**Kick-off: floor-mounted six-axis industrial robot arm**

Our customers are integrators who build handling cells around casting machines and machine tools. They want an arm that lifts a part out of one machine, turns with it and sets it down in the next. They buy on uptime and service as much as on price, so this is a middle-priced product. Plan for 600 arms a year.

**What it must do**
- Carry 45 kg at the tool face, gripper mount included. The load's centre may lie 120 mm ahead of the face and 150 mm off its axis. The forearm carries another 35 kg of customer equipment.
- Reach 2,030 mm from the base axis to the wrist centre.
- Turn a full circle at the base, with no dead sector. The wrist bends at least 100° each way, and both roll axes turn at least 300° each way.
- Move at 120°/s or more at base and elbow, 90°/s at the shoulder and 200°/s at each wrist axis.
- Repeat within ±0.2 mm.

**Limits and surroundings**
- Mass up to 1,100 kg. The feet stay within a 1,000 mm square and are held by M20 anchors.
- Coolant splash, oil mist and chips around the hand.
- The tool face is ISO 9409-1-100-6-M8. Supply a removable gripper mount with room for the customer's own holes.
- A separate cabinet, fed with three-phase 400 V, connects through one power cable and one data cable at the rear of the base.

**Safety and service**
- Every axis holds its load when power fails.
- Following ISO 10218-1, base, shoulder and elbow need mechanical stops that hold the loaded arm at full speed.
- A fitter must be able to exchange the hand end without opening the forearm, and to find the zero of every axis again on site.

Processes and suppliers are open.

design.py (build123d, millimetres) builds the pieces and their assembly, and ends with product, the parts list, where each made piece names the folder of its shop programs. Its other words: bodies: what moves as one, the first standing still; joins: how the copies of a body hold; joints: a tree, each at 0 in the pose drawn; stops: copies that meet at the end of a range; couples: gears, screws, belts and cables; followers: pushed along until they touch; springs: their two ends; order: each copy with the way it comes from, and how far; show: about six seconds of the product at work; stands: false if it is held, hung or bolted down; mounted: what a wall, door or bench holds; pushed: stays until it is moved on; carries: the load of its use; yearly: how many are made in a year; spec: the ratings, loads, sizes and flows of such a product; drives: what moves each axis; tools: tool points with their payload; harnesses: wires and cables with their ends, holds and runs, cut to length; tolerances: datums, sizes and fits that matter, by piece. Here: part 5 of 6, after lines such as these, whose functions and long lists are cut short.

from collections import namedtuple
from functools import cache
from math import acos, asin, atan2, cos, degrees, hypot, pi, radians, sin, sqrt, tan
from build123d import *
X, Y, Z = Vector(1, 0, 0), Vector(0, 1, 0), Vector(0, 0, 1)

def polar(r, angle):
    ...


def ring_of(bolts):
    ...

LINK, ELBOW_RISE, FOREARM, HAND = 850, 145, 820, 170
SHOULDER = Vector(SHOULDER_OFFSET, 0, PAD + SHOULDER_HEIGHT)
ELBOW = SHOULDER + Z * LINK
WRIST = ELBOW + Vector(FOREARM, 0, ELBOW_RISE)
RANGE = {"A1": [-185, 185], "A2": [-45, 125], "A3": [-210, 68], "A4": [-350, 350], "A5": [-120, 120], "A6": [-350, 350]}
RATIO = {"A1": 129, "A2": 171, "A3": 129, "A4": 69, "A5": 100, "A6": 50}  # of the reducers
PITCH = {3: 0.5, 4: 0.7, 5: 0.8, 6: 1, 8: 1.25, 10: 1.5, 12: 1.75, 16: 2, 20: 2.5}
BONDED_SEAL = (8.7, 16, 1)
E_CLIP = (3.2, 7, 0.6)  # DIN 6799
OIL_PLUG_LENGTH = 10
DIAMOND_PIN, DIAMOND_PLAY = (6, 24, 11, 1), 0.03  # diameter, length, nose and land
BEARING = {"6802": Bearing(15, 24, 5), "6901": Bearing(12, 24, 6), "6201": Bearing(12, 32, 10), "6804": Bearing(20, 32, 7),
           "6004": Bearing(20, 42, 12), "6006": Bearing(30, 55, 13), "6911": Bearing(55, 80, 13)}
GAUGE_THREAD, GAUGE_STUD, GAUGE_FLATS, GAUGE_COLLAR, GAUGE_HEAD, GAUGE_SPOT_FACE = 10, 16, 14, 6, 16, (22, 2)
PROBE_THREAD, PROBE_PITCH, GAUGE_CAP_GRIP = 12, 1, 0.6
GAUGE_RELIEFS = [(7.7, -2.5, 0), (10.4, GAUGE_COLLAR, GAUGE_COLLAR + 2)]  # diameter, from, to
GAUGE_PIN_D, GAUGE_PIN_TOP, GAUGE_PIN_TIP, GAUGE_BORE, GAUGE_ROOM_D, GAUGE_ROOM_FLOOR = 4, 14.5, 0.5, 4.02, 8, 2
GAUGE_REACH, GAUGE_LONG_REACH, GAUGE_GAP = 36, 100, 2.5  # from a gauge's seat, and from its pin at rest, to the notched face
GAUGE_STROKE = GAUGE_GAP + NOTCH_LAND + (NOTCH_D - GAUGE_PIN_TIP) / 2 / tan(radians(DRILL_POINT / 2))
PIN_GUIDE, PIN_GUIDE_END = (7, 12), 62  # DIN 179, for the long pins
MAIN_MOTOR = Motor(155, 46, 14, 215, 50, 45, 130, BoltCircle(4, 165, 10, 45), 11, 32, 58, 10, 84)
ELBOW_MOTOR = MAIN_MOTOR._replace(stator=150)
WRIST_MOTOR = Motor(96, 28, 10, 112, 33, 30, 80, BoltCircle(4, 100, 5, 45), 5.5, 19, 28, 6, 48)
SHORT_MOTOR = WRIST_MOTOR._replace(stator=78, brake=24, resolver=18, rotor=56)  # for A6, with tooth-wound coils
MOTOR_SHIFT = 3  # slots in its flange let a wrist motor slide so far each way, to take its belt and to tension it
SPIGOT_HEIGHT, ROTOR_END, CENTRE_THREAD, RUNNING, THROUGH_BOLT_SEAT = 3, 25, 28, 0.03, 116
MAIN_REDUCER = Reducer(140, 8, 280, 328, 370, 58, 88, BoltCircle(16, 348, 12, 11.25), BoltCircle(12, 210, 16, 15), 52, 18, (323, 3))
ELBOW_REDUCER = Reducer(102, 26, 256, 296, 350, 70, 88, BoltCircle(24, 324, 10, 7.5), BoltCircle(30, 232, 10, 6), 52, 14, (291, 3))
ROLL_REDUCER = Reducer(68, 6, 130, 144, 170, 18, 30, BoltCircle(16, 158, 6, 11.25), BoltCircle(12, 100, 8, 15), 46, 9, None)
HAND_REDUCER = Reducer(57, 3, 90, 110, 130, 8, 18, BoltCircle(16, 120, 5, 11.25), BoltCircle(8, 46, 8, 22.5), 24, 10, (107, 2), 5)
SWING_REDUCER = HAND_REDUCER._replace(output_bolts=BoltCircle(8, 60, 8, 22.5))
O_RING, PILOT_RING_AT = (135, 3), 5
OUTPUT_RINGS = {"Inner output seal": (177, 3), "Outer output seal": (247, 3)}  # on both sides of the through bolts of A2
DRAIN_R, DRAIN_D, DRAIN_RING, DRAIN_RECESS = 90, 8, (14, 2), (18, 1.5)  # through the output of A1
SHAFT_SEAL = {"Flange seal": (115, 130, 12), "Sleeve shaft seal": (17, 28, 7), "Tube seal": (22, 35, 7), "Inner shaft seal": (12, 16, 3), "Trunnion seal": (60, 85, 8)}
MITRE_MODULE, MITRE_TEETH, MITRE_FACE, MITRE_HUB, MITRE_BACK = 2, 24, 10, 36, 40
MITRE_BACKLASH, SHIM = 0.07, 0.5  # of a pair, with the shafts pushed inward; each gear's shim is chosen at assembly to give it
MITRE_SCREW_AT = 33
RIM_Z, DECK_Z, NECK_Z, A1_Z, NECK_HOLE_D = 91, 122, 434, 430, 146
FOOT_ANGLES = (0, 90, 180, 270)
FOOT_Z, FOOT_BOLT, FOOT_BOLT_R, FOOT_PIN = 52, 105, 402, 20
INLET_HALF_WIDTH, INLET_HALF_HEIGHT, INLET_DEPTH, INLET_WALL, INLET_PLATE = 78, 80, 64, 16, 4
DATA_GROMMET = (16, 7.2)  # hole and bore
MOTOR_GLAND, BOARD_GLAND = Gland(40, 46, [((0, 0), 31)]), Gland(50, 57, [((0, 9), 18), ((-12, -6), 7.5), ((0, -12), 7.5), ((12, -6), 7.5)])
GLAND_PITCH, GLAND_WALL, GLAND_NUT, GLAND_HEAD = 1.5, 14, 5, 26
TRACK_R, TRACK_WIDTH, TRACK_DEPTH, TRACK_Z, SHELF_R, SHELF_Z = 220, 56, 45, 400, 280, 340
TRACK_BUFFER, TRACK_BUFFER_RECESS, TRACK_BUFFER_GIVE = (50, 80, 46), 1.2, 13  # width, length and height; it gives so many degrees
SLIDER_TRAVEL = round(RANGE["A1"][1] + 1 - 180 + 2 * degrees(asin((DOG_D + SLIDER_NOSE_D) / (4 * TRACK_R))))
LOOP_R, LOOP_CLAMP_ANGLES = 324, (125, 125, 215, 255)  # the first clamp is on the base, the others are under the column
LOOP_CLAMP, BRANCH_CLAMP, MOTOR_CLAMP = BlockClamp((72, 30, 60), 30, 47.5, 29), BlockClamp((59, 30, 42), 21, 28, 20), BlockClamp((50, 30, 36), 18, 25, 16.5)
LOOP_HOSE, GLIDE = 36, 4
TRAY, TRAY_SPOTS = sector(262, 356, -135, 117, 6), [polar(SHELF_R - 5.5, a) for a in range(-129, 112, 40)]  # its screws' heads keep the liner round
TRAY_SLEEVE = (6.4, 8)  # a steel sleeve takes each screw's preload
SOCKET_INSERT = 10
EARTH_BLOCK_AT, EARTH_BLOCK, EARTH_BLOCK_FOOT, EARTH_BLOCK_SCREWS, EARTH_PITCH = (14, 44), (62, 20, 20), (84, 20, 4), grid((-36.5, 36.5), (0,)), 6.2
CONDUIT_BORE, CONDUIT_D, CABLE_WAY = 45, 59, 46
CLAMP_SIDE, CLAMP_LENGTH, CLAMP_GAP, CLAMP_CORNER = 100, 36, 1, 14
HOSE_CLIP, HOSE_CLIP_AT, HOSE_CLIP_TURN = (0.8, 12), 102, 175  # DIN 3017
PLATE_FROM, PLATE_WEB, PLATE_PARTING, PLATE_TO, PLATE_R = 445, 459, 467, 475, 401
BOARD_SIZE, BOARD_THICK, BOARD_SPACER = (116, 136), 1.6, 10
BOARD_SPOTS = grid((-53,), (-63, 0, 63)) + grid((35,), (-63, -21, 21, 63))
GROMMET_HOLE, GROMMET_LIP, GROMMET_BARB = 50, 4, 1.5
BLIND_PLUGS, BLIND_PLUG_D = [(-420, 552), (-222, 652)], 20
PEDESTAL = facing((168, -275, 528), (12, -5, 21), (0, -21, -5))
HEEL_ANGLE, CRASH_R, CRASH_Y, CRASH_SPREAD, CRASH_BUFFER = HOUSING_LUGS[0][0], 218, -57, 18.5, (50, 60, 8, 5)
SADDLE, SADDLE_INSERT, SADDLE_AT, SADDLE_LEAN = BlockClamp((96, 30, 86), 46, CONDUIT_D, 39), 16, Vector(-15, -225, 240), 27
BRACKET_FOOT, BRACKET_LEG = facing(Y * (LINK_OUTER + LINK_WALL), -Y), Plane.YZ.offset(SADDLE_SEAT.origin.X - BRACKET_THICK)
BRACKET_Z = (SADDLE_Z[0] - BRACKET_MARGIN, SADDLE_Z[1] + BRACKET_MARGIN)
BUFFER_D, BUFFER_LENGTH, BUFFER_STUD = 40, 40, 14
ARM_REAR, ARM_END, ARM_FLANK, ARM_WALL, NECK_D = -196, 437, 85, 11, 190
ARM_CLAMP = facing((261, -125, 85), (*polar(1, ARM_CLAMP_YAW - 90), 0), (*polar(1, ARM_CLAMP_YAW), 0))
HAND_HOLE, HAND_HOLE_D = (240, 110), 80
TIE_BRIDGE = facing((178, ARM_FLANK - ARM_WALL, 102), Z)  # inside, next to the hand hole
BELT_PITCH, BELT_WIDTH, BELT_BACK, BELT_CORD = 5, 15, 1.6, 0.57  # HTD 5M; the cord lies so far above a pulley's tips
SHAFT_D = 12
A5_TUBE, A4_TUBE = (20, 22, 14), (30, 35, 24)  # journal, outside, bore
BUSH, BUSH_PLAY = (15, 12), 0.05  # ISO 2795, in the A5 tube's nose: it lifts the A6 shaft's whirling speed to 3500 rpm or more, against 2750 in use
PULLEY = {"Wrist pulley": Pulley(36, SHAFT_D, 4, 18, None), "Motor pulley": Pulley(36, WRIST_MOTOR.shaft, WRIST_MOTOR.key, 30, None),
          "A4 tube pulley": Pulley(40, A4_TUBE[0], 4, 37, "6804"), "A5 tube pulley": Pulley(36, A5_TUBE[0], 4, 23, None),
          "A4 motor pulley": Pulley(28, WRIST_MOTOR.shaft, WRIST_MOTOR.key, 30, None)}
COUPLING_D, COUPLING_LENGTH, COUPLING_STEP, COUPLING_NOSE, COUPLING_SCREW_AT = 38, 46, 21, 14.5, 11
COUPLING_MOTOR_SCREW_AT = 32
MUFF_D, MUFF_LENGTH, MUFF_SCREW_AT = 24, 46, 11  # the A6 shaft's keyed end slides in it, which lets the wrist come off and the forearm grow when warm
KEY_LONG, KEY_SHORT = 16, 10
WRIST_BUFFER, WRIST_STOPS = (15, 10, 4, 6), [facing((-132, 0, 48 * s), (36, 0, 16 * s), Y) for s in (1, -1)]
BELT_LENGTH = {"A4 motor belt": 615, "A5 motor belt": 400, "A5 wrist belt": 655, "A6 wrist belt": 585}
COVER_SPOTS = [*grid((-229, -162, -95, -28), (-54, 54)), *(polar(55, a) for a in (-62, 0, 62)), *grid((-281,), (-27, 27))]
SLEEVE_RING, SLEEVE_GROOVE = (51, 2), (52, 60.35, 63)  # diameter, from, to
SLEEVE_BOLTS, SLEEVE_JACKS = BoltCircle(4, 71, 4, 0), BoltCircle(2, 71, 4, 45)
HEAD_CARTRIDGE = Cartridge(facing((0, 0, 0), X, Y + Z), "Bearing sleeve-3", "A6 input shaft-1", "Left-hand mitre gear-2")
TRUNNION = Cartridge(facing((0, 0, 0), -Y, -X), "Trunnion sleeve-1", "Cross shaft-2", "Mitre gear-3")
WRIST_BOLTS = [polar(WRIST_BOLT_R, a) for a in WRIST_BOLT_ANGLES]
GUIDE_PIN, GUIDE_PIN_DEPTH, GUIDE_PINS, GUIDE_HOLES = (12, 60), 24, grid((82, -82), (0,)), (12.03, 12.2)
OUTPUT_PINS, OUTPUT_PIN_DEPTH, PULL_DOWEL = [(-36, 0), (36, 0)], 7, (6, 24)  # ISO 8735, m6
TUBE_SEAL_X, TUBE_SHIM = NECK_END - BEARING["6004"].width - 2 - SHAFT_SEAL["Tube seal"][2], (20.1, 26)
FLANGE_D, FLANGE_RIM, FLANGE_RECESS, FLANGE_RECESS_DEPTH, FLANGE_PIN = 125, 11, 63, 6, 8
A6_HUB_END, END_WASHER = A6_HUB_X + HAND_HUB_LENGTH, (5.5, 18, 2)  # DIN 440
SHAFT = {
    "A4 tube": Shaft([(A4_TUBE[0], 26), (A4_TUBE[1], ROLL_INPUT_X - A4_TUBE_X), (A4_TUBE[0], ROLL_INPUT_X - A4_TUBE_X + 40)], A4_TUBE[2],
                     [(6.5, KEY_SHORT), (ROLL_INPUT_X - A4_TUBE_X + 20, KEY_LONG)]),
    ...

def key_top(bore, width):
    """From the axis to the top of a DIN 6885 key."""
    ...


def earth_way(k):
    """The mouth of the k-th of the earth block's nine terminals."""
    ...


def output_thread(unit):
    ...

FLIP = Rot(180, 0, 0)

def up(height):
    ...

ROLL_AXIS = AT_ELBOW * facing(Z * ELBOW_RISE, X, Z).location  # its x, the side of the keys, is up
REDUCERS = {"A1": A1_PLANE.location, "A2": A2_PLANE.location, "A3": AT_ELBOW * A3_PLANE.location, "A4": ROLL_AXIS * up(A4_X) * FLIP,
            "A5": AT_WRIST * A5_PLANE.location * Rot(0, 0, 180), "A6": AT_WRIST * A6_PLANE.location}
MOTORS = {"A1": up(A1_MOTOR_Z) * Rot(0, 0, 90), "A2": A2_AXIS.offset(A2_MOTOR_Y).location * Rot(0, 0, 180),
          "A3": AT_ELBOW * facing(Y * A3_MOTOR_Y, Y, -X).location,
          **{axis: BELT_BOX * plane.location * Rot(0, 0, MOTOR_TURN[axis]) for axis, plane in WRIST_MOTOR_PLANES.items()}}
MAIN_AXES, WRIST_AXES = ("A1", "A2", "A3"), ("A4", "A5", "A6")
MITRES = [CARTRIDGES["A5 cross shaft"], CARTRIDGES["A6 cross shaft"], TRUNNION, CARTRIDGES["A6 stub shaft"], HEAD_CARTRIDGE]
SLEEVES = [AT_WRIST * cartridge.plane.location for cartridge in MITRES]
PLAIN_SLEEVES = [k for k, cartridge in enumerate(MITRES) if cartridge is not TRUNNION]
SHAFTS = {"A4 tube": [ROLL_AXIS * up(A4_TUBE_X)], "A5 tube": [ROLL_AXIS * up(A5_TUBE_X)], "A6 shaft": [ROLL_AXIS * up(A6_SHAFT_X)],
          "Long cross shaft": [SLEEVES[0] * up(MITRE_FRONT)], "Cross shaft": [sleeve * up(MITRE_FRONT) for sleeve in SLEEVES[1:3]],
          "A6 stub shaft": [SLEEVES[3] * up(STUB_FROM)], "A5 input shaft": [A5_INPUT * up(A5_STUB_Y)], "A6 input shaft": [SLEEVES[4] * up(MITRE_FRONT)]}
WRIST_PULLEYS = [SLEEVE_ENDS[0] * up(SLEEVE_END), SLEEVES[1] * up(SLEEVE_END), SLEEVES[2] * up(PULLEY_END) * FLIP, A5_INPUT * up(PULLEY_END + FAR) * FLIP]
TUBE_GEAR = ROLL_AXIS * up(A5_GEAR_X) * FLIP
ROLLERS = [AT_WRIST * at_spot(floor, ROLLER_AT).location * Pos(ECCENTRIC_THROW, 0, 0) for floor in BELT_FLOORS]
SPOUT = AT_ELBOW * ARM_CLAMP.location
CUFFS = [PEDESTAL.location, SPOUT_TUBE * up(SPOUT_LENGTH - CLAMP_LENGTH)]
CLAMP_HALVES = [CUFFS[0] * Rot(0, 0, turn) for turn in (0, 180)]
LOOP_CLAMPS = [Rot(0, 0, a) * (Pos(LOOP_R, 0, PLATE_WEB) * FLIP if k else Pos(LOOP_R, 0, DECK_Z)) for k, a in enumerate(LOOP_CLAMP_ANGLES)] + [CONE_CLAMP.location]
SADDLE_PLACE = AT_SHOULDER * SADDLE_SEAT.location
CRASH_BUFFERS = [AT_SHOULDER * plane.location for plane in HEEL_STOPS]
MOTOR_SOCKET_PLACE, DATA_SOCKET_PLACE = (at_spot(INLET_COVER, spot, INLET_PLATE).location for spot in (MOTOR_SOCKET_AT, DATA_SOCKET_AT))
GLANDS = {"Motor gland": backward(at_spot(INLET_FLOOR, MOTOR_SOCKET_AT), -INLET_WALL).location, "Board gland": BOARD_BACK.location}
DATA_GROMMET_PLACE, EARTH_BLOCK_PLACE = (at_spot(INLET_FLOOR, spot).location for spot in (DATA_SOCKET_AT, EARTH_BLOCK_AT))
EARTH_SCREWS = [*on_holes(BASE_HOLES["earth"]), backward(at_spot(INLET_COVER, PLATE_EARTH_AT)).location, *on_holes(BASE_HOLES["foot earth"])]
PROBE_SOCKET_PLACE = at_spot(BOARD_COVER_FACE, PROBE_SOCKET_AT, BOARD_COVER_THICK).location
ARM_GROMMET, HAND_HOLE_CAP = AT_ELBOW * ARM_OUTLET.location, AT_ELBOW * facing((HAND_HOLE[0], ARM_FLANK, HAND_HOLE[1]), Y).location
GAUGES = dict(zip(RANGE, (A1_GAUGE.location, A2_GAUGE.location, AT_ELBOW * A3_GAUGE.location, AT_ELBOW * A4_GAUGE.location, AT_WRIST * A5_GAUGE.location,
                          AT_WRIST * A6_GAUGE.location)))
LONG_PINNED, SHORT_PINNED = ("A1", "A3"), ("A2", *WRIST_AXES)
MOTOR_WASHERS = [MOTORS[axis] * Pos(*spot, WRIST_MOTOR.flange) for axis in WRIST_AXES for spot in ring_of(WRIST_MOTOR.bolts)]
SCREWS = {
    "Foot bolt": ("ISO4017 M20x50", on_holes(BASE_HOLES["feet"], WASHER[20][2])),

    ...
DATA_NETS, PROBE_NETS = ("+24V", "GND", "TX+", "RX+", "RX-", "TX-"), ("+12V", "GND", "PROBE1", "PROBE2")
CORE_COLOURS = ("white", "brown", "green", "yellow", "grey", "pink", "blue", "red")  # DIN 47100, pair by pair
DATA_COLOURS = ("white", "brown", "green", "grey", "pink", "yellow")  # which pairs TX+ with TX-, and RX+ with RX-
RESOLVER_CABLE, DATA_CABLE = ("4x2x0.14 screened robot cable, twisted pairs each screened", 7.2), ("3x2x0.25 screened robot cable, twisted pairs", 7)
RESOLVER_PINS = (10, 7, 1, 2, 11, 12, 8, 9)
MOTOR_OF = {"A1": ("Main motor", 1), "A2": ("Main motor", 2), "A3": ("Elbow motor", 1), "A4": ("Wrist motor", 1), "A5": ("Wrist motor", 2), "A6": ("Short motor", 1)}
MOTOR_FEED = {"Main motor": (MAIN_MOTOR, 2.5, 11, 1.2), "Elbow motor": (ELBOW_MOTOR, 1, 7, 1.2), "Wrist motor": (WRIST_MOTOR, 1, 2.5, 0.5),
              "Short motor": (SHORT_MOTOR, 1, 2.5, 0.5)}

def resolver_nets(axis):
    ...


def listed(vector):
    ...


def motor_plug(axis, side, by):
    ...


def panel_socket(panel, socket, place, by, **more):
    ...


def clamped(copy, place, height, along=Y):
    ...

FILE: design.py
def breakout(at, along):
    return {"at": listed(at), "along": listed(along)}


def tied(*via):
    return {"via": list(via), "cover": "ties"}


def led(origin, *points):
    return [listed(Vector(origin) + point) for point in points]


def through(place, *heights):
    return [listed((place * up(z)).position) for z in heights]


def round_drum(z, *angles, r=LOOP_R):
    return [listed((*polar(r, a), z)) for a in angles]


def motor_cores(axis):
    """Pin, net, colour and amps."""
    amps, brake = MOTOR_FEED[MOTOR_OF[axis][0]][2:]
    return [(1, f"{axis}_U", "black", amps), (2, f"{axis}_V", "brown", amps), (3, "PE", "green-yellow", 0), (4, f"{axis}_BRAKE+", "red", brake),
            (5, f"{axis}_BRAKE-", "blue", brake), (6, f"{axis}_W", "grey", amps)]


def motor_cable(k, axis):
    return {"kind": f"6x{MOTOR_FEED[MOTOR_OF[axis][0]][1]} screened robot cable", "from": "strip", "to": f"{axis} power",
            "cores": [[net, str(6 * k + pin), str(pin), colour, amps] for pin, net, colour, amps in motor_cores(axis)]}


def motor_tails(k, axis):
    """In the connector box a cable's cores go on singly: earth to the block, the others to the socket."""
    return [[net, f"strip.{6 * k + pin}", f"block.{k + 1}" if net == "PE" else f"X30.{6 * k + pin}", f"{MOTOR_FEED[MOTOR_OF[axis][0]][1]} mm2 {colour} flex 600 V", amps]
            for pin, net, colour, amps in motor_cores(axis)]


def signal_cable(cable, start, end, nets, pins, amps, colours=CORE_COLOURS):
    return {"kind": cable[0], "d": cable[1], "from": start, "to": end,
            "cores": [[net, str(k), str(pin), colour, amps] for k, (net, pin, colour) in enumerate(zip(nets, pins, colours), 1)]}


def terminal(copy, by, place):
    mouth = Plane(place)
    return {"on": copy, "by": by, "at": listed(mouth.origin), "out": listed(mouth.z_dir), "row": listed(mouth.x_dir)}


def block_end(k):
    return terminal("Earth block-1", "spring", EARTH_BLOCK_PLACE * earth_way(k).location) | {"pitch": EARTH_PITCH}


def lug(k, out):
    face = Plane(EARTH_SCREWS[k - 1])
    return {"on": f"Earth screw-{k}", "by": "ring M6", "at": listed(face.origin), "out": listed(Vector(out).normalized()), "row": listed(face.z_dir)}


def earth_lead(name, k, length, end):
    return {"name": name, "after": "Saddle screw-4", "ends": {"block": block_end(k), "metal": end}, "runs": [["block", length, "metal"]],
            "wires": [["PE", "block.1", "metal.1", "4 mm2 green-yellow flex"]]}


LOOP_LOW, LOOP_HIGH = DECK_Z + LOOP_CLAMP.rise, PLATE_WEB - LOOP_CLAMP.rise
LOOP_ON_LINER = SHELF_R + GLIDE + 24  # the hose is laid against the liner, out along the deck and back under the plate
LOOP_WAY = [(LOOP_LOW, (100, 80, 60, 40, 15)), (LOOP_LOW + 40, (-6,)), ((LOOP_LOW + LOOP_HIGH) / 2, (-16,)), (LOOP_HIGH - 40, (-6,)), (LOOP_HIGH, (15, 40, 60, 80, 100))]
SHOULDER_BOW = [(-95, -315, -165), (-40, -330, -35), (-15, -295, 105)]
ELBOW_LOOP = [(-25, -195, -450), (-40, -250, -310), (-25, -355, -195), (35, -470, -110), (150, -535, -35), (285, -500, 30), (350, -370, 65)]
TAILS = {"A3": (295, 245), "A4": (305, 340), "A5": (220, 240), "A6": (200, 165)}  # of the power and the signal cable
BOARD_WAYS = [(GLANDS["Board gland"] * Pos(*spot, 0)).position for spot, _ in BOARD_GLAND.holes]
GLAND_MOUTHS = [(0, GLAND_HEAD, 0), (0, -GLAND_WALL - GLAND_NUT - 1, 0)]
HARNESSES = [
    {"name": "Arm", "after": "Saddle screw-4",
     "ends": {"X30": panel_socket("Socket plate-1", "Motor socket-1", MOTOR_SOCKET_PLACE, "heavy-duty 40", amps=16, fitted_in_place=True),
              "X31": panel_socket("Socket plate-1", "Data socket-1", DATA_SOCKET_PLACE, "M23 12", fitted_in_place=True),
              "strip": {"by": "strip", "at": through(GLANDS["Motor gland"], -28)[0], "along": listed(X)}, "block": block_end(3.5),
              **{f"J{k}": {"board": "Resolver board-1", "ref": f"J{k}", "keyed": "axis label"} for k in range(1, 8)},
              **{f"{axis} power": motor_plug(axis, -1, "M23 6") for axis in RANGE}, **{f"{axis} signal": motor_plug(axis, 1, "M23 12") for axis in RANGE}},
     "holds": {"deck": clamped("Loop clamp-1", LOOP_CLAMPS[0], LOOP_CLAMP.rise), "plate": clamped("Loop clamp-2", LOOP_CLAMPS[1], LOOP_CLAMP.rise),
               **{name: clamped(f"Branch clamp-{k}", LOOP_CLAMPS[k + 1], BRANCH_CLAMP.rise) for k, name in enumerate(("rear", "side"), 1)},
               "cone": clamped("Cone clamp-1", LOOP_CLAMPS[4], MOTOR_CLAMP.rise),
               "pedestal": clamped("Conduit cuff-1", CUFFS[0], CLAMP_LENGTH / 2, Z), "arm": clamped("Conduit cuff-2", CUFFS[1], CLAMP_LENGTH / 2, Z),
               "saddle": clamped("Conduit saddle-1", SADDLE_PLACE, SADDLE.rise),
               "bridge": {"tie": "Forearm-1", "at": listed(ELBOW + TIE_BRIDGE.origin - Y * 31), "along": listed(X)},
               "slot": breakout((-326, 28, 535), Z), "board": clamped("Board gland-1", GLANDS["Board gland"] * Pos(*BOARD_GLAND.holes[0][0], 0), 0, Z),
               "hood": clamped("Arm grommet-1", ARM_GROMMET, -ARM_WALL / 2, Z)},
     "runs": [["X30", 110, "strip"], ["block", 80, "strip"], tied("strip", 350, *through(GLANDS["Motor gland"], 0, GLAND_HEAD), [-218, 90, 180], [-222, 185, 156], "deck"),
              ["X31", 510, *through(DATA_GROMMET_PLACE, GROMMET_LIP, -INLET_WALL - GROMMET_LIP), [-225, 10, 165], [-250, 150, 135], "deck"],
              {"via": ["deck", 1740, *(point for z, angles in LOOP_WAY for point in round_drum(z, *angles, r=LOOP_ON_LINER)), "plate"], "cover": f"conduit {LOOP_HOSE}"},
              tied("plate", 505, *round_drum(LOOP_HIGH - 12, 155, 185), "rear"), tied("rear", 226, "side"),
              tied("side", 335, [30, -320, 420], [105, -300, 445], "pedestal"),
              tied("plate", 382, [-295, 130, 435], [-322, 45, 470], "slot"), tied("slot", 260, [-270, 75, 615], "cone"),
              ["slot", 350, [-305, 45, 620], *led(BOARD_WAYS[1], (-10, 65, 0), *GLAND_MOUTHS, (-20, -42, 4)), "J7"],
              tied("rear", 435, [-300, -40, 440], [-298, 5, 490], [-270, 25, 590], "board"),
              *(["board", length, f"J{k}"] for k, length in enumerate((130, 138, 160, 168), 3)),
              *(["cone", 365 + 10 * k, *led(BOARD_WAYS[k + 1], (5, 120, -8), *GLAND_MOUTHS, (-30, -48, -15 * k)), f"J{k}"] for k in (1, 2)),
              ["cone", 245, "A1 power"], ["cone", 225, "A1 signal"],
              ["cone", 500, [40, 180, 660], [190, 182, 770], "A2 power"], ["cone", 530, [40, 180, 660], [190, 182, 820], "A2 signal"],
              {"via": ["pedestal", 596, *led(SHOULDER, *SHOULDER_BOW), "saddle", 1250, *led(ELBOW, *ELBOW_LOOP), "arm"], "cover": f"conduit {CONDUIT_BORE}"},
              {"via": ["arm", 325, *through(SPOUT, 0, -55), *led(ELBOW, (232, 0, 98)), "bridge", 380,
                       *led(ELBOW, (70, 50, 145), (-30, 62, 165), (-100, 105, 165)), "hood"], "cover": "braid"},
              *(["hood", length, f"{axis} {kind}"] for axis, lengths in TAILS.items() for kind, length in zip(("power", "signal"), lengths))],
     "wires": [wire for k, axis in enumerate(RANGE) for wire in motor_tails(k, axis)],
     "cables": [*(motor_cable(k, axis) for k, axis in enumerate(RANGE)),
                *(signal_cable(RESOLVER_CABLE, f"J{k}", f"{axis} signal", resolver_nets(axis), RESOLVER_PINS, 0.05) for k, axis in enumerate(RANGE, 1)),
                signal_cable(DATA_CABLE, "J7", "X31", DATA_NETS, range(1, 7), 0.3, DATA_COLOURS)]},
    earth_lead("Frame earth", 7, 140, terminal("Motor socket-1", "ferrule", MOTOR_SOCKET_PLACE * Pos(10, -35, -SOCKET_INSERT) * FLIP)),
    earth_lead("Base earth", 8, 120, lug(1, (*polar(1, 115), 0))), earth_lead("Plate earth", 9, 135, lug(2, (0.4, 0, 1))),
    {"name": "Probe", "after": "Saddle screw-4",
     "ends": {"J8": {"board": "Resolver board-1", "ref": "J8", "out": listed(X)},
              "X32": panel_socket("Board cover-1", "Probe socket-1", PROBE_SOCKET_PLACE, "heavy-duty 4", amps=10, fitted_in_place=True)},
     "runs": [["J8", 150, "X32"]],
     "wires": [[net, f"J8.{k}", f"X32.{k}", f"AWG24 {colour}", 0.05] for k, (net, colour) in enumerate(zip(PROBE_NETS, CORE_COLOURS), 1)]},
]


# ================================================================ the product
RED, BLACK, STEEL, ALUMINIUM, DARK = "#d23a44 paint", "#2b2d2e paint", "steel", "aluminium", "blackened steel"


def named(name, *numbers):
    return [f"{name}-{k}" for k in numbers or [1]]


def first(name, count):
    return named(name, *range(1, count + 1))


def every(*names):
    """All copies of these screws."""
    return [copy for name in names for copy in first(name, len(SCREWS[name][1]))]


def batch(name, size, k):
    """The k-th set of so many copies."""
    return named(name, *range((k - 1) * size + 1, k * size + 1))


def made(name, material, finish, **more):
    return {name: {"folder": name.lower().replace(" ", "_"), "material": material, "finish": finish, **more}}


def bought(name, what, material, finish, grams, threads=()):
    return {name: {"bought": what, "material": material, "finish": finish, "grams": grams, **({"threads": list(threads)} if threads else {})}}


def thread(d, start, end, male=False):
    return {"male": male, "d": d, "pitch": PITCH[d], "from": list(start), "to": list(end)}


def tapped(bolts, start, end):
    return [thread(bolts.thread, (*spot, start), (*spot, end)) for spot in ring_of(bolts)]


def motor_pieces(name, m, rating, brake, grams):
    what = f"AC servomotor 400 V {rating} at rest, with shaft seal, {brake} N m 24 V holding brake, resolver and thermistor"
    what += f"; belt-drive flange, its four holes slotted {m.hole} x {m.hole + 2 * MOTOR_SHIFT}" * (m is WRIST_MOTOR)
    centre = [thread(12, (0, 0, -m.shaft_length), (0, 0, CENTRE_THREAD - m.shaft_length))] if m.shaft == MAIN_MOTOR.shaft else ()
    return {**bought(f"{name} stator", what, "steel", BLACK, grams[0]), **bought(f"{name} rotor", what, "steel", STEEL, grams[1], centre),
            **bought(f"{name} brake", what, "steel", BLACK, grams[2]), **bought(f"{name} resolver", what, "aluminium", BLACK, grams[3])}


REDUCER_INPUT = {**dict.fromkeys(MAIN_AXES, "input gear"), "A4": "eccentric shaft", "A5": "wave generator", "A6": "wave generator"}
CYCLOIDAL = (*MAIN_AXES, "A4")


def reducer_pieces(axis, unit, rating, grams, finish=STEEL):
    bearings = "input and output bearings" if axis in ("A4", "A5") else "output bearings"
    what = f"{'cycloidal' if axis in CYCLOIDAL else 'strain wave'} reducer {RATIO[axis]}:1, {rating}, with {bearings} and lip seals"
    through_bolted = axis == "A2"
    return {**bought(f"{axis} reducer case", what, "steel", finish, grams[0], tapped(unit.case_bolts, unit.flange_to, unit.flange_from) if through_bolted else ()),
            **bought(f"{axis} reducer output", what, "steel", STEEL, grams[1], () if through_bolted else tapped(unit.output_bolts, 0, output_thread(unit))),
            **bought(f"{axis} output bearing", what, "steel", STEEL, grams[2]),
            **bought(f"{axis} {REDUCER_INPUT[axis]}", what, "steel", DARK, grams[3])}


def mitre_piece(name, bore, hand, grams):
    return bought(name, f"Zerol mitre gear module {MITRE_MODULE}, {MITRE_TEETH} teeth, {hand} hand, bore {bore}, case-hardened and ground", "steel", DARK, grams,
                  [thread(5, (MITRE_HUB / 2, 0, MITRE_SCREW_AT), (key_top(bore, 4), 0, MITRE_SCREW_AT))])

def gland_pieces(name, g, cables, grams):
    size = f"M{g.thread} x {GLAND_PITCH}"
    screwed = {"d": g.thread, "pitch": GLAND_PITCH, "from": [0, 0, 0]}
    return {**bought(name, f"split EMC cable gland {size}, long thread, for {cables} screened cables", "brass", "nickel", grams[0],
                     [screwed | {"male": True, "to": [0, 0, -GLAND_WALL - GLAND_NUT - 1]}]),
            **bought(f"{name} nut", f"toothed EMC lock nut {size}", "brass", "nickel", grams[1], [screwed | {"male": False, "to": [0, 0, GLAND_NUT]}])}


PAINTED_SCREWS = ("A3 output screw", "A3 case screw", "Stop strip screw", "Saddle screw", "Board cover screw", "Clamp screw", "Clamp cross screw", "Spout screw", "Wrist screw",
                  "Nose screw")
# The A356 castings are brought to temper T6 in the foundry, before they are machined.
PIECES = {
    **made("Base frame", "ductile iron", "#6b6968 paint"), **made("Floor pad", "mild steel S235", "grey paint"),
    **made("Left drum guard", "mild steel S235", BLACK), **made("Right drum guard", "mild steel S235", BLACK),
    **made("Trailing stop", "alloy steel 42CrMo4", DARK), **made("Track lid", "structural steel S355", "zinc steel"), **made("Socket plate", "mild steel S235", "zinc steel"),
    **made("Column", "ductile iron", RED), **made("Stop dog", "alloy steel 42CrMo4", DARK), **made("Socket gasket", "rubber FKM", "black rubber"),
    **made("Plate cover", "mild steel S235", "#dcc8c8 paint"), **made("Slot cover", "mild steel S235", RED), **made("Board cover", "mild steel S235", RED),
    **made("Resolver board", "FR4", "green"), **made("Board gasket", "foam", "black rubber"), **made("Clamp half", "aluminium 6061-T6", RED),
    **made("Link", "aluminium A356", RED), **made("Link plate", "aluminium 5052-H32", BLACK), **made("Stop strip", "structural steel S355", RED),
    **made("Forearm", "aluminium A356", RED), **made("Belt box", "aluminium A356", RED), **made("Wrist neck", "aluminium 6061-T6", RED),
    **made("Wrist body", "aluminium A356", RED), **made("Cover gasket", "rubber FKM", "black rubber"), **made("Belt cover", "aluminium A356", RED),
    **made("Swinging head", "aluminium A356", RED), **made("Nose ring", "aluminium 6061-T6", RED), **made("Tool flange", "alloy steel 42CrMo4", DARK),
    **made("Adapter plate", "structural steel S355", "zinc steel"), **made("Adapter block", "steel C45", "zinc steel"), **made("Bearing sleeve", "steel C45", STEEL),
    **made("Tension roller", "steel C45", STEEL), **made("Roller eccentric", "steel C45", STEEL),
    **made("Long bearing sleeve", "steel C45", STEEL), **made("Sleeve cap", "aluminium 6061-T6", RED), **made("Sleeve shim", "stainless steel 304", STEEL),
    **made("Belt box lid", "mild steel S235", RED),
    **made("Zeroing gauge", "free-cutting steel 11SMnPb30", "zinc steel",
           threads=[thread(GAUGE_THREAD, (0, 0, GAUGE_RELIEFS[0][1]), (0, 0, -GAUGE_STUD), True),
                    thread(PROBE_THREAD, (0, 0, GAUGE_RELIEFS[1][2]), (0, 0, GAUGE_HEAD), True) | {"pitch": PROBE_PITCH}]),
    **made("Gauge pin", "alloy steel 42CrMo4", STEEL), **made("Long gauge pin", "alloy steel 42CrMo4", STEEL), **made("Gauge spring", "stainless steel 304", STEEL),
    **{name: made(name, "hardened shaft steel" if name == "A6 shaft" else "alloy steel 42CrMo4", STEEL)[name] for name in SHAFT},
    **{name: made(name, "aluminium 7075-T6", ALUMINIUM)[name] for name in PULLEY},
    **made("Trunnion sleeve", "alloy steel 42CrMo4", STEEL), **made("Trunnion shim", "stainless steel 304", STEEL), **made("Hub spacer", "steel C45", STEEL),
    **made("Belt port lid", "mild steel S235", RED), **made("Hatch lid", "mild steel S235", RED), **made("Buffer shoe", "mild steel S235", "zinc steel"),
    **made("Glide tray", "PP", "black plastic"), **made("Glide liner", "PP", "black plastic"), **made("Glide pad", "PP", "black plastic"),
    **made("Spout flange", "mild steel S235", RED), **made("Spout tube", "mild steel S235", RED), **made("Saddle bracket", "mild steel S235", "zinc steel"),
    **motor_pieces("Main motor", MAIN_MOTOR, "4 kW 3000 rpm, 22 N m", 43, (14500, 6000, 3000, 1500)),
    **motor_pieces("Elbow motor", ELBOW_MOTOR, "2.5 kW 3000 rpm, 11 N m", 22, (9000, 4000, 2500, 1500)),
    **motor_pieces("Wrist motor", WRIST_MOTOR, "1 kW 4500 rpm, 3 N m", 6, (3000, 1200, 700, 400)),
    **motor_pieces("Short motor", SHORT_MOTOR, "short frame, 0.85 kW 3000 rpm, 3 N m", 6, (2200, 900, 600, 250)),
    **reducer_pieces("A1", MAIN_REDUCER, "4400 N m", (24000, 37000, 2500, 700)),
    **reducer_pieces("A2", MAIN_REDUCER, "4400 N m", (24000, 37000, 2500, 700)),
    **reducer_pieces("A3", ELBOW_REDUCER, "1900 N m", (12000, 30000, 1500, 700), RED),
    **reducer_pieces("A4", ROLL_REDUCER, "hollow shaft, 345 N m, 1500 N m tilting, 3500 rpm in grease", (2300, 4600, 350, 600)),
    **reducer_pieces("A5", SWING_REDUCER, "size 32 cup, blind keyed bore, 178 N m", (1100, 1700, 250, 450), RED),
    **reducer_pieces("A6", HAND_REDUCER, "size 32 cup, Oldham hub, 99 N m", (1100, 1600, 250, 450)),
    **bought("Muff coupling", f"sleeve coupling {SHAFT_D} / {SHAFT_D} with keyway", "steel", DARK, 115,
             [thread(5, (MUFF_D / 2, 0, MUFF_SCREW_AT), (key_top(SHAFT_D, 4), 0, MUFF_SCREW_AT))]),
    **mitre_piece("Mitre gear", SHAFT_D, "right", 160), **mitre_piece("Left-hand mitre gear", SHAFT_D, "left", 160), **mitre_piece("Tube mitre gear", A5_TUBE[0], "left", 130),
    **bought("Coupling", "rigid shaft coupling 12 / 19 with keyways", "aluminium", ALUMINIUM, 110,
             [thread(5, (COUPLING_D / 2, 0, COUPLING_SCREW_AT), (key_top(SHAFT_D, 4), 0, COUPLING_SCREW_AT)),
              thread(5, (0, COUPLING_D / 2, COUPLING_MOTOR_SCREW_AT), (0, WRIST_MOTOR.shaft / 2, COUPLING_MOTOR_SCREW_AT))]),
    # The belts' teeth aren't drawn
    **{name: bought(name, f"toothed belt HTD {length}-{BELT_PITCH}M-{BELT_WIDTH}", "rubber CR", "black rubber", 35)[name] for name, length in BELT_LENGTH.items()},
    **bought("Steady bush", "oiled sintered bush ISO 2795 {} x {} x {}".format(SHAFT_D, *BUSH), "sintered bronze", "bronze", 5),
    **{f"Bearing {b} {side} ring": {"bought": f"ball bearing {b} 2RS C3", "material": "steel", "finish": STEEL, "grams": grams}
       for b, masses in zip(BEARING, ((3, 4), (4, 7), (12, 25), (7, 11), (24, 45), (40, 76), (70, 115))) for side, grams in zip(("inner", "outer"), masses)},
    **bought("Key", f"parallel key DIN 6885 A 4 x 4 x {KEY_LONG}", "steel", STEEL, 2), **bought("Short key", f"parallel key DIN 6885 A 4 x 4 x {KEY_SHORT}", "steel", STEEL, 1.2),
    **{name: {"bought": "ORING {}x{}".format(*size), "material": "rubber FKM"} for name, size in
       (("Motor seal", O_RING), ("Neck seal", O_RING), ("Main reducer seal", MAIN_REDUCER.o_ring), ("Elbow reducer seal", ELBOW_REDUCER.o_ring),
        ("Hand reducer seal", HAND_REDUCER.o_ring), ("Sleeve seal", SLEEVE_RING), ("Drain seal", DRAIN_RING), *OUTPUT_RINGS.items())},
    **{name: bought(name, "radial shaft seal {} x {} x {} FKM".format(*size), "rubber FKM", "black rubber", grams)[name]
       for (name, size), grams in zip(SHAFT_SEAL.items(), (45, 5, 7, 0.4, 35))},
    **bought("Track buffer", "crash block of aluminium foam {} x {} x {}, 20 MPa, for one use".format(*TRACK_BUFFER), "aluminium", ALUMINIUM, 140),
    **bought("Crash buffer", "crash buffer of aluminium foam {} x {} with M{} stud, 20 MPa, for one use".format(*CRASH_BUFFER), "aluminium", ALUMINIUM, 130,
             [thread(CRASH_BUFFER[2], (0, 0, 0), (0, 0, -CRASH_BUFFER[3]), True)]),
    **bought("Pin guide", "hardened drill bush DIN 179 A {} x {} x {}".format(GAUGE_PIN_D, *PIN_GUIDE), "steel", STEEL, 2.4),
    **bought("Pull dowel", "dowel with M4 pulling thread ISO 8735 {} x {}".format(*PULL_DOWEL), "steel", STEEL, 4.4),
    **bought("Collared diamond pin", "hardened and ground diamond locating pin {} r6 x {} with collar".format(*DIAMOND_PIN), "steel", STEEL, 4.9),
    **bought("Diamond pin", "hardened and ground diamond locating pin {} r6 x {} with M4 pulling thread".format(*DIAMOND_PIN), "steel", STEEL, 3.8),
    **bought("Neck washer", "bonded sealing washer {} x {} x {}, steel with FKM lip".format(*BONDED_SEAL), "steel", "zinc steel", 1),
    **bought("Tube shim", f"shim ring {A5_TUBE[0]} x {TUBE_SHIM[1]} x {SHIM}", "steel", STEEL, 0.8),
    **bought("Hub washer", "washer DIN 440 R {} x {} x {}".format(*END_WASHER), "steel", "zinc steel", 3.6),
    **bought("Conduit cuff", f"conduit end cuff NW {CONDUIT_BORE} with trumpet", "rubber NBR", "black rubber", 50),
    **bought("Hose clip", f"worm-drive hose clip DIN 3017, 60 to 80 x {HOSE_CLIP[1]}", "stainless steel", STEEL, 28),
    **bought("Buffer", "polyurethane stop buffer 40 x 40 with M8 stud", "TPU", "#e9a9ab plastic", 70, [thread(8, (0, 0, 0), (0, 0, -BUFFER_STUD), True)]),
    **bought("Elbow buffer", f"crash buffer of aluminium foam in a polyurethane skin {BUFFER_D} x {BUFFER_LENGTH} with M8 stud, 25 kN, for one use", "aluminium",
             "#e9a9ab plastic", 60, [thread(8, (0, 0, 0), (0, 0, -BUFFER_STUD), True)]),
    **bought("Wrist buffer", "polyurethane stop buffer {} x {} with M{} stud, 90 Shore A".format(*WRIST_BUFFER), "TPU", "black rubber", 4,
             [thread(4, (0, 0, 0), (0, 0, -WRIST_BUFFER[3]), True)]),
    **bought("Earth lock washer", "toothed lock washer DIN 6798 A 6.4", "steel", "zinc steel", 0.4),
    **bought("Gauge cap", f"rubber protective cap {PROBE_THREAD}", "rubber NBR", "grey plastic", 1),
    **bought("Oil plug", "magnetic screw plug M12 with sealing ring", "steel", "zinc steel", 12, [thread(12, (0, 0, 0), (0, 0, -OIL_PLUG_LENGTH), True)]),
    **bought("Hand hole cap", f"blind grommet {HAND_HOLE_D}", "rubber NBR", "black rubber", 38),
    **bought("Blind plug", f"blanking plug {BLIND_PLUG_D}", "LDPE", "black plastic", 2),
    **{name: bought(name, f"split sealing grommet {hole} x {wall} for {cables}", "rubber NBR", "black rubber", grams)[name] for name, hole, wall, cables, grams in
       (("Arm grommet", GROMMET_HOLE, ARM_WALL, "8 cables", 35), ("Data grommet", DATA_GROMMET[0], INLET_WALL, "one cable", 6))},
    **gland_pieces("Motor gland", MOTOR_GLAND, 6, (170, 24)), **gland_pieces("Board gland", BOARD_GLAND, 7, (330, 36)),
    **bought("Earth block", "earth distribution block, 9 spring terminals 6 mm2, 41 A", "PA6", "green plastic", 45),
    **{name: bought(name, f"two-piece block clamp for {block.bore} mm", "PP", "black plastic", grams)[name]
       for name, block, grams in (("Loop clamp", LOOP_CLAMP, 70), ("Branch clamp", BRANCH_CLAMP, 50), ("Cone clamp", MOTOR_CLAMP, 35))},
    **bought("Conduit saddle", f"conduit clamp NW {CONDUIT_BORE} with M8 inserts", "PA6", "black plastic", 140,
             [thread(8, (s * SADDLE.screw, 0, 0), (s * SADDLE.screw, 0, SADDLE_INSERT)) for s in (-1, 1)]),
    **bought("Motor socket", "heavy-duty bulkhead socket size 16 B, 40 contacts and leading frame earth, 500 V 16 A", "aluminium", "grey paint", 320),
    **bought("Data socket", "M23 flange socket, 12 contacts", "brass", "nickel", 60),
    **bought("Probe socket", "heavy-duty surface socket, 4 contacts", "aluminium", "grey paint", 210),
    **bought("Tray sleeve", "spacer sleeve {} x {} x {}".format(*TRAY_SLEEVE, GLIDE), "steel", "zinc steel", 0.6),
    **bought("Board spacer", f"hexagon spacer M3 x {BOARD_SPACER}, male and female", "brass", "brass", 2,
             [thread(3, (0, 0, 0), (0, 0, -6), True), thread(3, (0, 0, BOARD_SPACER), (0, 0, BOARD_SPACER - 7))]),
    "Floor pin": {"bought": f"ISO2338 {FOOT_PIN}x40"}, "Small dowel": {"bought": "ISO2338 6x20"}, "Tool dowel": {"bought": f"ISO2338 {FLANGE_PIN}x16"},
    "Foot washer": {"bought": "ISO7089 M20"}, "Motor washer": {"bought": "ISO7089 M5"}, "Gasket washer": {"bought": "ISO7089 M5"},
    "Elbow washer": {"bought": "ISO7089 M10", "finish": RED}, "Wrist washer": {"bought": "ISO7089 M8", "finish": RED}, "Cheek washer": {"bought": "ISO7089 M8"},
    "Gauge clip": {"bought": f"DIN6799 {E_CLIP[0]}"}, "Guide pin": {"bought": "ISO2338 {}x{}".format(*GUIDE_PIN)}, "Roller washer": {"bought": "ISO7089 M5"},
    # Cap screws are of grade 12.9 and the others of 10.9; all but the earth screws go in with threadlocker
    **{name: {"bought": size, **({"finish": RED} if name in PAINTED_SCREWS else {})} for name, (size, _) in SCREWS.items()},
}


def motor(axis, *parts):
    name, k = MOTOR_OF[axis]
    return [f"{name} {part}-{k}" for part in parts or ("stator", "brake", "resolver")]


def case(axis):
    return [f"{axis} reducer case-1", *first(f"{axis} output bearing", 2 if axis in CYCLOIDAL else 1)]


def reducer(axis):
    return [*case(axis), f"{axis} reducer output-1", *([f"{axis} {REDUCER_INPUT[axis]}-1"] if axis in WRIST_AXES else [])]


PILOT_SEAL = {"A1": "Main reducer seal-1", "A2": "Main reducer seal-2", "A3": "Elbow reducer seal-1", "A5": "Hand reducer seal-1", "A6": "Hand reducer seal-2"}


def inner(size, *numbers):
    return named(f"Bearing {size} inner ring", *numbers)


def outer(size, *numbers):
    return named(f"Bearing {size} outer ring", *numbers)


KEYED_SHAFTS = [f"{name}-{k}" for name, places in SHAFTS.items() for k in range(1, len(places) + 1) for _, length in SHAFT[name].keys if length == KEY_LONG]


def keys_on(shaft):
    return [f"Key-{k}" for k, copy in enumerate(KEYED_SHAFTS, 1) if copy == shaft]


def mitre_shaft(k):
    """What turns in the k-th cartridge."""
    shaft = MITRES[k - 1].shaft
    pulley = [f"Wrist pulley-{k}", f"Pulley set screw-{k}"] if k < 4 else []
    return [shaft, MITRES[k - 1].gear, f"Gear set screw-{k}", *pulley, *keys_on(shaft), *inner("6201", 2 * k - 1, 2 * k)]


def sleeve_rings(k):
    """The shim and O-ring on the k-th cartridge."""
    return ["Trunnion shim-1"] if MITRES[k - 1] is TRUNNION else [f"Sleeve {part}-{PLAIN_SLEEVES.index(k - 1) + 1}" for part in ("shim", "seal")]


def sleeves(*numbers):
    """What stands still in these cartridges."""
    return [copy for k in numbers for copy in (MITRES[k - 1].sleeve, f"Sleeve shaft seal-{k}", *sleeve_rings(k), *outer("6201", 2 * k - 1, 2 * k))]


def gauges(*numbers):
    return [copy for name in ("Zeroing gauge", "Gauge spring", "Gauge cap") for copy in named(name, *numbers)]


GAUGE_PIN = dict(zip(LONG_PINNED, first("Long gauge pin", 2))) | dict(zip(SHORT_PINNED, first("Gauge pin", 4)))
# The body that carries each axis's gauge, and the piece with its notch.
GAUGED = {"A1": ("column", "Base frame-1"), "A2": ("column", "Link-1"), "A3": ("forearm", "Link-1"), "A4": ("forearm", "Wrist neck-1"),
          "A5": ("wrist", "Swinging head-1"), "A6": ("head", "Tool flange-1")}


BODIES = {
    "base": ["Base frame-1"],
    "trailing stop": ["Trailing stop-1"],
    "column": ["Column-1", "Stop dog-1", "Conduit cuff-1", "Plate cover-1", "Slot cover-1", "Resolver board-1", "Board cover-1", "Probe socket-1", "Board gland-1",
               "Board gland nut-1", "Hatch lid-1", "Cone clamp-1", *every("Hatch screw", "Cone clamp screw"),
               "Loop clamp-2", "Board gasket-1", *first("Gasket washer", 6), PILOT_SEAL["A1"], PILOT_SEAL["A2"], *named("Loop clamp screw", 3, 4),
               *gauges(1, 2), "Pin guide-1", *first("Branch clamp", 2), *first("Board spacer", len(BOARD_SPOTS)),
               *first("Blind plug", 2), *first("Clamp half", 2), *first("Oil plug", 4), *first("Motor seal", 2),
               *motor("A1"), *motor("A2"), *case("A1"), *case("A2"), *every("Branch clamp screw"), *first("Main motor screw", 8), *first("Clamp screw", 4),
               *first("Clamp cross screw", 2), *named("Socket screw", 5, 6),
               *every("A1 case screw", "A2 case screw", "Dog screw", "Plate cover screw", "Slot cover screw", "Board screw", "Board cover screw")],
    "link": ["Link-1", "Link plate-1", "Stop strip-1", "A2 reducer output-1", "A3 reducer output-1", "Saddle bracket-1", "Conduit saddle-1", "Buffer-1", *first("Elbow buffer", 2),
             *first("Crash buffer", 2), "Inner output seal-1", "Outer output seal-1", *first("Elbow washer", ELBOW_REDUCER.output_bolts.count),
             *first("Buffer shoe", 2), *every("A2 output screw", "A3 output screw", "Stop strip screw", "Saddle screw", "Bracket screw", "Shoe screw")],
    "forearm": ["Forearm-1", "Belt box-1", "Belt box lid-1", *first("Belt port lid", 2), *gauges(3, 4), "Pin guide-2", "Conduit cuff-2",
                "Hand hole cap-1", "Arm grommet-1", "Motor seal-3", PILOT_SEAL["A3"], *named("Oil plug", 5, 6),
                "A4 motor belt-1", "A5 motor belt-1", "Spout flange-1", "Spout tube-1", "Hose clip-1", "Small dowel-1", "Collared diamond pin-1", *first("Motor washer", len(MOTOR_WASHERS)),
                *motor("A3"), *motor("A4"), *motor("A5"), *motor("A6"), *case("A3"), *case("A4"), *outer("6006"), *batch("Main motor screw", 4, 3),
                *every("Spout screw", "A3 case screw", "A4 case screw", "Belt box screw", "Belt lid screw", "Wrist motor screw")],
    "wrist": ["Wrist neck-1", "Wrist body-1", "A4 reducer output-1", "A5 reducer output-1", "A5 wrist belt-1", "A6 wrist belt-1", *named("Oil plug", 7, 8), "Neck seal-1",
              *sleeves(1, 2, 3, 4), "Sleeve cap-1", "Tube seal-1", *gauges(5), *first("Wrist buffer", 2), *first("Roller eccentric", 2), *inner("6802", 1, 2, 3, 4),
              *outer("6901"), *first("Cover gasket", 2), *first("Belt cover", 2), *first("Guide pin", 2), "Pull dowel-1", "Diamond pin-1", *outer("6004"), *inner("6911"),
              *first("Neck washer", ROLL_REDUCER.output_bolts.count), *first("Wrist washer", len(WRIST_BOLTS)), *first("Cheek washer", SWING_REDUCER.output_bolts.count),
              *first("Sleeve screw", 2 * SLEEVE_BOLTS.count), *first("Roller washer", 2),
              *every("A4 output screw", "A5 output screw", "Wrist screw", "Trunnion screw", "Sleeve cap screw", "Roller screw", "Cover screw")],
    "head": ["Swinging head-1", "Nose ring-1", "Flange seal-1", *case("A5"), *case("A6"), *outer("6911"), PILOT_SEAL["A5"], PILOT_SEAL["A6"],
             *sleeves(5), *batch("Sleeve screw", SLEEVE_BOLTS.count, 3), *gauges(6), "Trunnion seal-1", *named("Oil plug", 10, 11),
             *every("A5 case screw", "A6 case screw", "Nose screw")],
    "flange": ["Tool flange-1", "A6 reducer output-1", "Adapter plate-1", "Adapter block-1", *first("Tool dowel", 2), *every("A6 output screw", "Adapter screw", "Block screw")],
    **{f"{axis} rotor": [*motor(axis, "rotor"), f"{axis} input gear-1", f"Input gear screw-{k}"] for k, axis in enumerate(MAIN_AXES, 1)},
    "A4 tube": ["A4 tube-1", "A4 eccentric shaft-1", "A4 tube pulley-1", "Pulley set screw-5", "Short key-1", "Key-1", *inner("6006"), *outer("6804")],
    "A4 rotor": [*motor("A4", "rotor"), "A4 motor pulley-1", "Pulley set screw-7"],
    "A5 input": ["A5 input shaft-1", "A5 wave generator-1", "Wrist pulley-4", "Pulley set screw-4", *keys_on("A5 input shaft-1"), *inner("6901")],
    "A5 roller": ["Tension roller-1", *outer("6802", 1, 2)],
    "A6 roller": ["Tension roller-2", *outer("6802", 3, 4)],
    "A5 cross shaft": mitre_shaft(1),
    "A5 tube": ["A5 tube-1", "Tube mitre gear-1", "Gear set screw-6", "A5 tube pulley-1", "Pulley set screw-6", "Short key-2", "Key-2",
                *inner("6804"), *inner("6004"), "Steady bush-1", "Inner shaft seal-1", "Tube shim-1"],
    "A5 rotor": [*motor("A5", "rotor"), "Motor pulley-1", "Pulley set screw-8"],
    "A6 input": [*mitre_shaft(5), "A6 wave generator-1", "Hub spacer-1", "Hub washer-1", "Hub screw-1"],
    "A6 pivot shaft": mitre_shaft(3),
    "A6 cross shaft": mitre_shaft(2),
    "A6 rotor": [*motor("A6", "rotor"), "A6 shaft-1", *keys_on("A6 shaft-1"), "Coupling-1", "Muff coupling-1", *every("Coupling set screw"), *mitre_shaft(4)],
    **{f"{axis} gauge pin": [GAUGE_PIN[axis], *batch("Gauge clip", 2, k)] for k, axis in enumerate(RANGE, 1)},
}


def hinge(name, on, moves, at, axis, **more):
    return {"name": name, "type": "hinge", "on": on, "moves": moves, "at": list(at), "axis": list(axis), **more}


def spindle(name, on, at, axis):
    return hinge(name, on, name, at, axis)


# A shaft is listed on the link from which its gear's turns count: the A6 pivot shaft runs in the wrist body, and the A6 rotor in its motor on the forearm
JOINTS = [
    hinge("A1", "base", "column", Z * A1_Z, Z, range=RANGE["A1"]), hinge("A2", "column", "link", SHOULDER, Y, range=RANGE["A2"]),
    hinge("A3", "link", "forearm", ELBOW, Y, range=RANGE["A3"]), hinge("A4", "forearm", "wrist", REDUCERS["A4"].position, X, range=RANGE["A4"]),
    hinge("A5", "wrist", "head", WRIST, Y, range=RANGE["A5"]), hinge("A6", "head", "flange", WRIST + X * HAND, X, range=RANGE["A6"]),
    hinge("trailing stop", "base", "trailing stop", Z * TRACK_Z, Z, range=[-SLIDER_TRAVEL, SLIDER_TRAVEL]),
    spindle("A1 rotor", "column", MOTORS["A1"].position, Z), spindle("A2 rotor", "column", MOTORS["A2"].position, Y), spindle("A3 rotor", "forearm", MOTORS["A3"].position, Y),
    spindle("A4 tube", "forearm", ROLL_AXIS.position, X), spindle("A4 rotor", "forearm", MOTORS["A4"].position, X),
    spindle("A5 input", "wrist", REDUCERS["A5"].position, Y), spindle("A5 cross shaft", "wrist", WRIST_PULLEYS[0].position, Y),
    spindle("A5 tube", "wrist", TUBE_GEAR.position, X), spindle("A5 rotor", "forearm", MOTORS["A5"].position, X),
    spindle("A6 input", "head", REDUCERS["A6"].position, X), spindle("A6 pivot shaft", "head", WRIST_PULLEYS[2].position, -Y),
    spindle("A6 cross shaft", "wrist", WRIST_PULLEYS[1].position, -Y), spindle("A6 rotor", "wrist", MOTORS["A6"].position, X),
    spindle("A5 roller", "wrist", ROLLERS[0].position, Y), spindle("A6 roller", "wrist", ROLLERS[1].position, -Y),
    *({"name": f"{axis} gauge pin", "type": "slide", "on": GAUGED[axis][0], "moves": f"{axis} gauge pin", "at": list(place.position), "axis": list(-Plane(place).z_dir),
       "range": [0, GAUGE_STROKE]} for axis, place in GAUGES.items()),
]


def geared(follows, drive, ratio, follower, driver, **more):
    return {"follows": follows, "drive": drive, "ratio": ratio, "between": [follower, driver], **more}


def belted(follows, drive, follower, driver, belt, **more):
    return {"follows": follows, "drive": drive, "between": [follower, driver], "belt": belt, **more}


COUPLES = [
    *(geared(f"{axis} rotor", axis, sense * RATIO[axis], f"{axis} input gear-1", f"{axis} reducer output-1", unit=True) for axis, sense in zip(MAIN_AXES, (-1, 1, -1))),
    geared("A4 tube", "A4", -RATIO["A4"], "A4 eccentric shaft-1", "A4 reducer output-1", unit=True),
    belted("A4 rotor", "A4 tube", "A4 motor pulley-1", "A4 tube pulley-1", "A4 motor belt-1"),
    geared("A5 input", "A5", RATIO["A5"] + 1, "A5 wave generator-1", "A5 reducer case-1", unit=True),
    belted("A5 cross shaft", "A5 input", "Wrist pulley-1", "Wrist pulley-4", "A5 wrist belt-1"),
    geared("A5 tube", "A5 cross shaft", 1, "Tube mitre gear-1", "Mitre gear-1"),
    belted("A5 rotor", "A5 tube", "Motor pulley-1", "A5 tube pulley-1", "A5 motor belt-1"),
    geared("A6 input", "A6", -RATIO["A6"], "A6 wave generator-1", "A6 reducer output-1", unit=True),
    geared("A6 pivot shaft", "A6 input", -1, "Mitre gear-3", "Left-hand mitre gear-2"),
    belted("A6 cross shaft", "A6 pivot shaft", "Wrist pulley-2", "Wrist pulley-3", "A6 wrist belt-1"),
    geared("A6 rotor", "A6 cross shaft", -1, "Left-hand mitre gear-1", "Mitre gear-2"),
    # The belts aren't crossed: the rollers turn the other way because they run on their backs
    belted("A5 roller", "A5 cross shaft", "Tension roller-1", "Wrist pulley-1", "A5 wrist belt-1", crossed=True),
    belted("A6 roller", "A6 cross shaft", "Tension roller-2", "Wrist pulley-2", "A6 wrist belt-1", crossed=True),
]

# Keys (P9), dowels (m6 in H7) and the shaft seals are drawn size on size; their standards give the interference
# Bearing rings that are pressed into aluminium are also bonded with retaining compound, as those seats open when warm
PRESSED = [
    *zip(first("Key", len(KEYED_SHAFTS)), KEYED_SHAFTS), ("Short key-1", "A4 tube-1"), ("Short key-2", "A5 tube-1"),
    (*inner("6006"), "A4 tube-1"), (*inner("6804"), "A5 tube-1"), (*outer("6804"), "A4 tube pulley-1"),
    ("Steady bush-1", "A5 tube-1"), (*inner("6004"), "A5 tube-1"), (*outer("6004"), "Wrist neck-1"), (*inner("6901"), "A5 input shaft-1"),
    *((*outer("6802", k), f"Tension roller-{(k + 1) // 2}") for k in range(1, 5)),
    *((cartridge.sleeve, "Wrist body-1") for cartridge in MITRES[:4]), (HEAD_CARTRIDGE.sleeve, "Swinging head-1"),
    ("Trunnion seal-1", "Swinging head-1"), (*outer("6911"), "Swinging head-1"),
    *((copy, cartridge.shaft) for k, cartridge in enumerate(MITRES, 1) for copy in inner("6201", 2 * k - 1, 2 * k)),
    *((f"Sleeve shaft seal-{k}", cartridge.sleeve) for k, cartridge in enumerate(MITRES, 1)),
    ("A5 input shaft-1", "A5 wave generator-1"), ("Flange seal-1", "Nose ring-1"), ("Tube seal-1", "Wrist neck-1"), ("Inner shaft seal-1", "A5 tube-1"),
    ("Floor pin-1", "Floor pad-4"), ("Floor pin-2", "Floor pad-2"), ("Small dowel-1", "Forearm-1"), ("Collared diamond pin-1", "Forearm-1"),
    ("Guide pin-1", "Wrist neck-1"), ("Guide pin-2", "Wrist neck-1"), ("Conduit cuff-2", "Spout tube-1"),
    ("Pull dowel-1", "Wrist body-1"), ("Diamond pin-1", "Wrist body-1"), ("Tool dowel-1", "Tool flange-1"), ("Tool dowel-2", "Adapter plate-1"),
    *zip(first("Gauge cap", 6), first("Zeroing gauge", 6)), ("Pin guide-1", "Column-1"), ("Pin guide-2", "Forearm-1"),
]
SNAPPED = [("Blind plug-1", "Board cover-1"), ("Blind plug-2", "Board cover-1"), ("Hand hole cap-1", "Forearm-1"),
           ("Arm grommet-1", "Forearm-1"), ("Data grommet-1", "Base frame-1"),
           *((clip, GAUGE_PIN[axis]) for k, axis in enumerate(RANGE, 1) for clip in batch("Gauge clip", 2, k))]


def put(names, way, travel=60):
    return {"put": [names] if isinstance(names, str) else names, "from": [round(v, 6) for v in way], "travel": travel}


def group(name, *steps):
    return {"group": name, "steps": list(steps)}


def way_of(place):
    return Plane(place).z_dir


def screw_in(name, *numbers, clear=25):
    """These copies of a screw, or all, along their own axis."""
    size, places = SCREWS[name]
    numbers = numbers or range(1, len(places) + 1)
    return put(named(name, *numbers), way_of(places[numbers[0] - 1]), int(size.split("x")[1]) + clear)


def screw_set(name, size, k, clear=25):
    return screw_in(name, *range((k - 1) * size + 1, k * size + 1), clear=clear)


def foot_steps(k):
    """Washers and bolts come in under the column's plate."""
    path = [[0, 0, 70], [*polar(300, FOOT_ANGLES[k - 1] - 90), 0]]
    return [{"put": batch(name, 2, k), "path": path} for name in ("Foot washer", "Foot bolt")]


def bearing(size, way, travel=60, k=1):
    return put(inner(size, k) + outer(size, k), way, travel)


def reducer_steps(axis, way, travel=60):
    """The O-ring is stretched over the case's pilot first."""
    back = way_of(REDUCERS[axis])
    return [group(f"{axis} reducer", put(reducer(axis), back), put(PILOT_SEAL[axis], back, 15)), put(f"@{axis} reducer", way, travel)]


def roller_steps(k):
    way = way_of(ROLLERS[k - 1])
    return [group(f"roller {k}", put(f"Tension roller-{k}", way), bearing("6802", -way, 20, 2 * k - 1), bearing("6802", way, 20, 2 * k), put(f"Roller eccentric-{k}", -way, 30)),
            put(f"@roller {k}", way, 40), put(f"Roller washer-{k}", way), screw_in("Roller screw", k)]


def main_motor_steps(k, axis):
    way = way_of(MOTORS[axis])
    return [group(f"{axis} motor", put(motor(axis) + motor(axis, "rotor"), way), put(f"Motor seal-{k}", -way, 80), put(f"{axis} input gear-1", -way, 80),
                  put(f"Input gear screw-{k}", -way, 160)),
            {"put": ["@A1 motor"], "path": [[0, 0, 95], [-30, 400, 0]]} if axis == "A1" else put(f"@{axis} motor", way, 200), screw_set("Main motor screw", 4, k, 300)]


def wrist_motor_steps(k, axis):
    pulley = [put("A4 motor pulley-1" if axis == "A4" else "Motor pulley-1", X), screw_in("Pulley set screw", 6 + k)] if axis != "A6" else []
    return [group(f"{axis} motor", put(motor(axis) + motor(axis, "rotor"), -X), *pulley), put(f"@{axis} motor", -X, 120),
            put(batch("Motor washer", 4, k), -X, 240), screw_set("Wrist motor screw", 4, k, 240)]


def sleeve_steps(k):
    """A shaft takes its inner bearing and gear, is led through the seal in its sleeve and takes the outer bearing; all goes in as one, on the shim that sets the mesh."""
    way, key_side, cartridge = way_of(SLEEVES[k - 1]), Plane(SLEEVES[k - 1]).x_dir, MITRES[k - 1]
    gear_key, other_key = keys_on(cartridge.shaft)
    drive = [put(f"Wrist pulley-{k}", way), screw_in("Pulley set screw", k)] if k < 3 else [put("Muff coupling-1", -way), screw_in("Coupling set screw", 3)] * (k == 4)
    fixing = {3: [screw_in("Trunnion screw")], 4: [put("Sleeve cap-1", way, 230), screw_in("Sleeve cap screw")]}
    return [group(f"gear shaft {k}", put(cartridge.shaft, way), bearing("6201", -way, 70, 2 * k - 1), put(gear_key, key_side), put(cartridge.gear, -way),
                  screw_in("Gear set screw", k)),
            group(f"sleeve {k}", put(cartridge.sleeve, way), *(put(copy, -way, 80) for copy in sleeve_rings(k)), put(f"Sleeve shaft seal-{k}", -way, 40),
                  put(f"@gear shaft {k}", -way, 120), bearing("6201", way, 70, 2 * k), *[put("Hub spacer-1", way)] * (k == 5), put(other_key, key_side), *drive),
            put(f"@sleeve {k}", way, 340 if k == 4 else 160), *fixing.get(k, [screw_set("Sleeve screw", SLEEVE_BOLTS.count, min(k, 3), 70)])]


def cover_steps(k, way):
    return [*roller_steps(k), put(f"Cover gasket-{k}", way), put(f"Belt cover-{k}", way), screw_set("Cover screw", len(COVER_SPOTS), k)]

def gauge_steps(k, axis):
    """Pin and spring are clipped into the gauge on the bench."""
    way, side, (lower, upper) = way_of(GAUGES[axis]), -Plane(GAUGES[axis]).x_dir, batch("Gauge clip", 2, k)
    return [group(f"{axis} gauge", put(GAUGE_PIN[axis], way), put(upper, side, 10), put(f"Gauge spring-{k}", -way, 120), put(f"Zeroing gauge-{k}", -way, 120), put(lower, side, 10)),
            put(f"@{axis} gauge", way, GAUGE_LONG_REACH), put(f"Gauge cap-{k}", way, 30)]


def shoe_steps(k):
    return [group(f"shoe {k}", put(f"Buffer shoe-{k}", Y), put(f"Crash buffer-{k}", way_of(CRASH_BUFFERS[k - 1]), 20)), put(f"@shoe {k}", Y, 140), screw_in("Shoe screw", k)]


def clamp_steps():
    return [group("clamp", put("Conduit cuff-1", PEDESTAL.z_dir), *(put(f"Clamp half-{k}", Plane(half).y_dir) for k, half in enumerate(CLAMP_HALVES, 1)),
                  *(screw_in("Clamp cross screw", k) for k in (1, 2))),
            put("@clamp", PEDESTAL.z_dir, 30), screw_in("Clamp screw")]


def spout_steps():
    way = ARM_CLAMP.z_dir
    return [group("spout", put("Spout flange-1", way), put("Spout tube-1", way)), put("@spout", way), screw_in("Spout screw"), put("Hose clip-1", way), put("Conduit cuff-2", way)]


def saddle_steps():
    """The bracket goes into the link's foot with its arm hanging, and is tipped up against the wall about its lower edge."""
    edge = SHOULDER + BRACKET_FOOT.origin + Z * BRACKET_Z[0]
    return [group("saddle", put("Saddle bracket-1", X), put("Conduit saddle-1", X), screw_in("Bracket screw")),
            {"put": ["@saddle"], "turn": {"at": list(edge), "axis": list(X), "angle": SADDLE_LEAN - 90}, "path": [[0, 20, 0], [0, 0, -290], [0, -200, 0]]}]


# Cable clamps, glands and grommets go on loosely and are closed round the harness when it is laid; so are the earth screws on their lugs
# The saddle is closed on the conduit beforehand and drawn into the link with it; its bracket's screws go in from outside.
# The wrist slides on along its guide pins without its long cartridge: through that bore the muff is seen, and turned until its keyway meets the key.
# At the end the mitre chambers of wrist and head are half filled with gear oil ISO VG 150, and the main gears with fluid grease, through their plugs.
ORDER = [
    put("Base frame-1", Z), put("Trailing stop-1", Z), put("Track lid-1", Z), screw_in("Track lid screw"), put("Drain seal-1", Z), put("Oil plug-9", X),
    put("Motor gland-1", X, 40), put(["Motor gland nut-1", "Data grommet-1", "Earth block-1", "Earth lock washer-1"], -X, 100), screw_in("Earth screw", 1, clear=70),
    screw_in("Earth block screw", clear=70), put("Earth lock washer-3", Z), screw_in("Earth screw", 3),
    {"put": ["Glide tray-1"], "path": [[0, 0, 100], [600, 0, 0]]}, put(first("Tray sleeve", len(TRAY_SPOTS)), Z, 20), screw_in("Tray screw"),
    put("Glide pad-1", Z), screw_in("Glide screw", 1, 2), put("Glide liner-1", Z, 340), screw_in("Glide screw", 3), screw_in("Glide screw", 4),
    put(first("Track buffer", 2), -Z, 80), screw_in("Track buffer screw", 1), screw_in("Track buffer screw", 2),
    put("Loop clamp-1", Z), screw_set("Loop clamp screw", 2, 1),
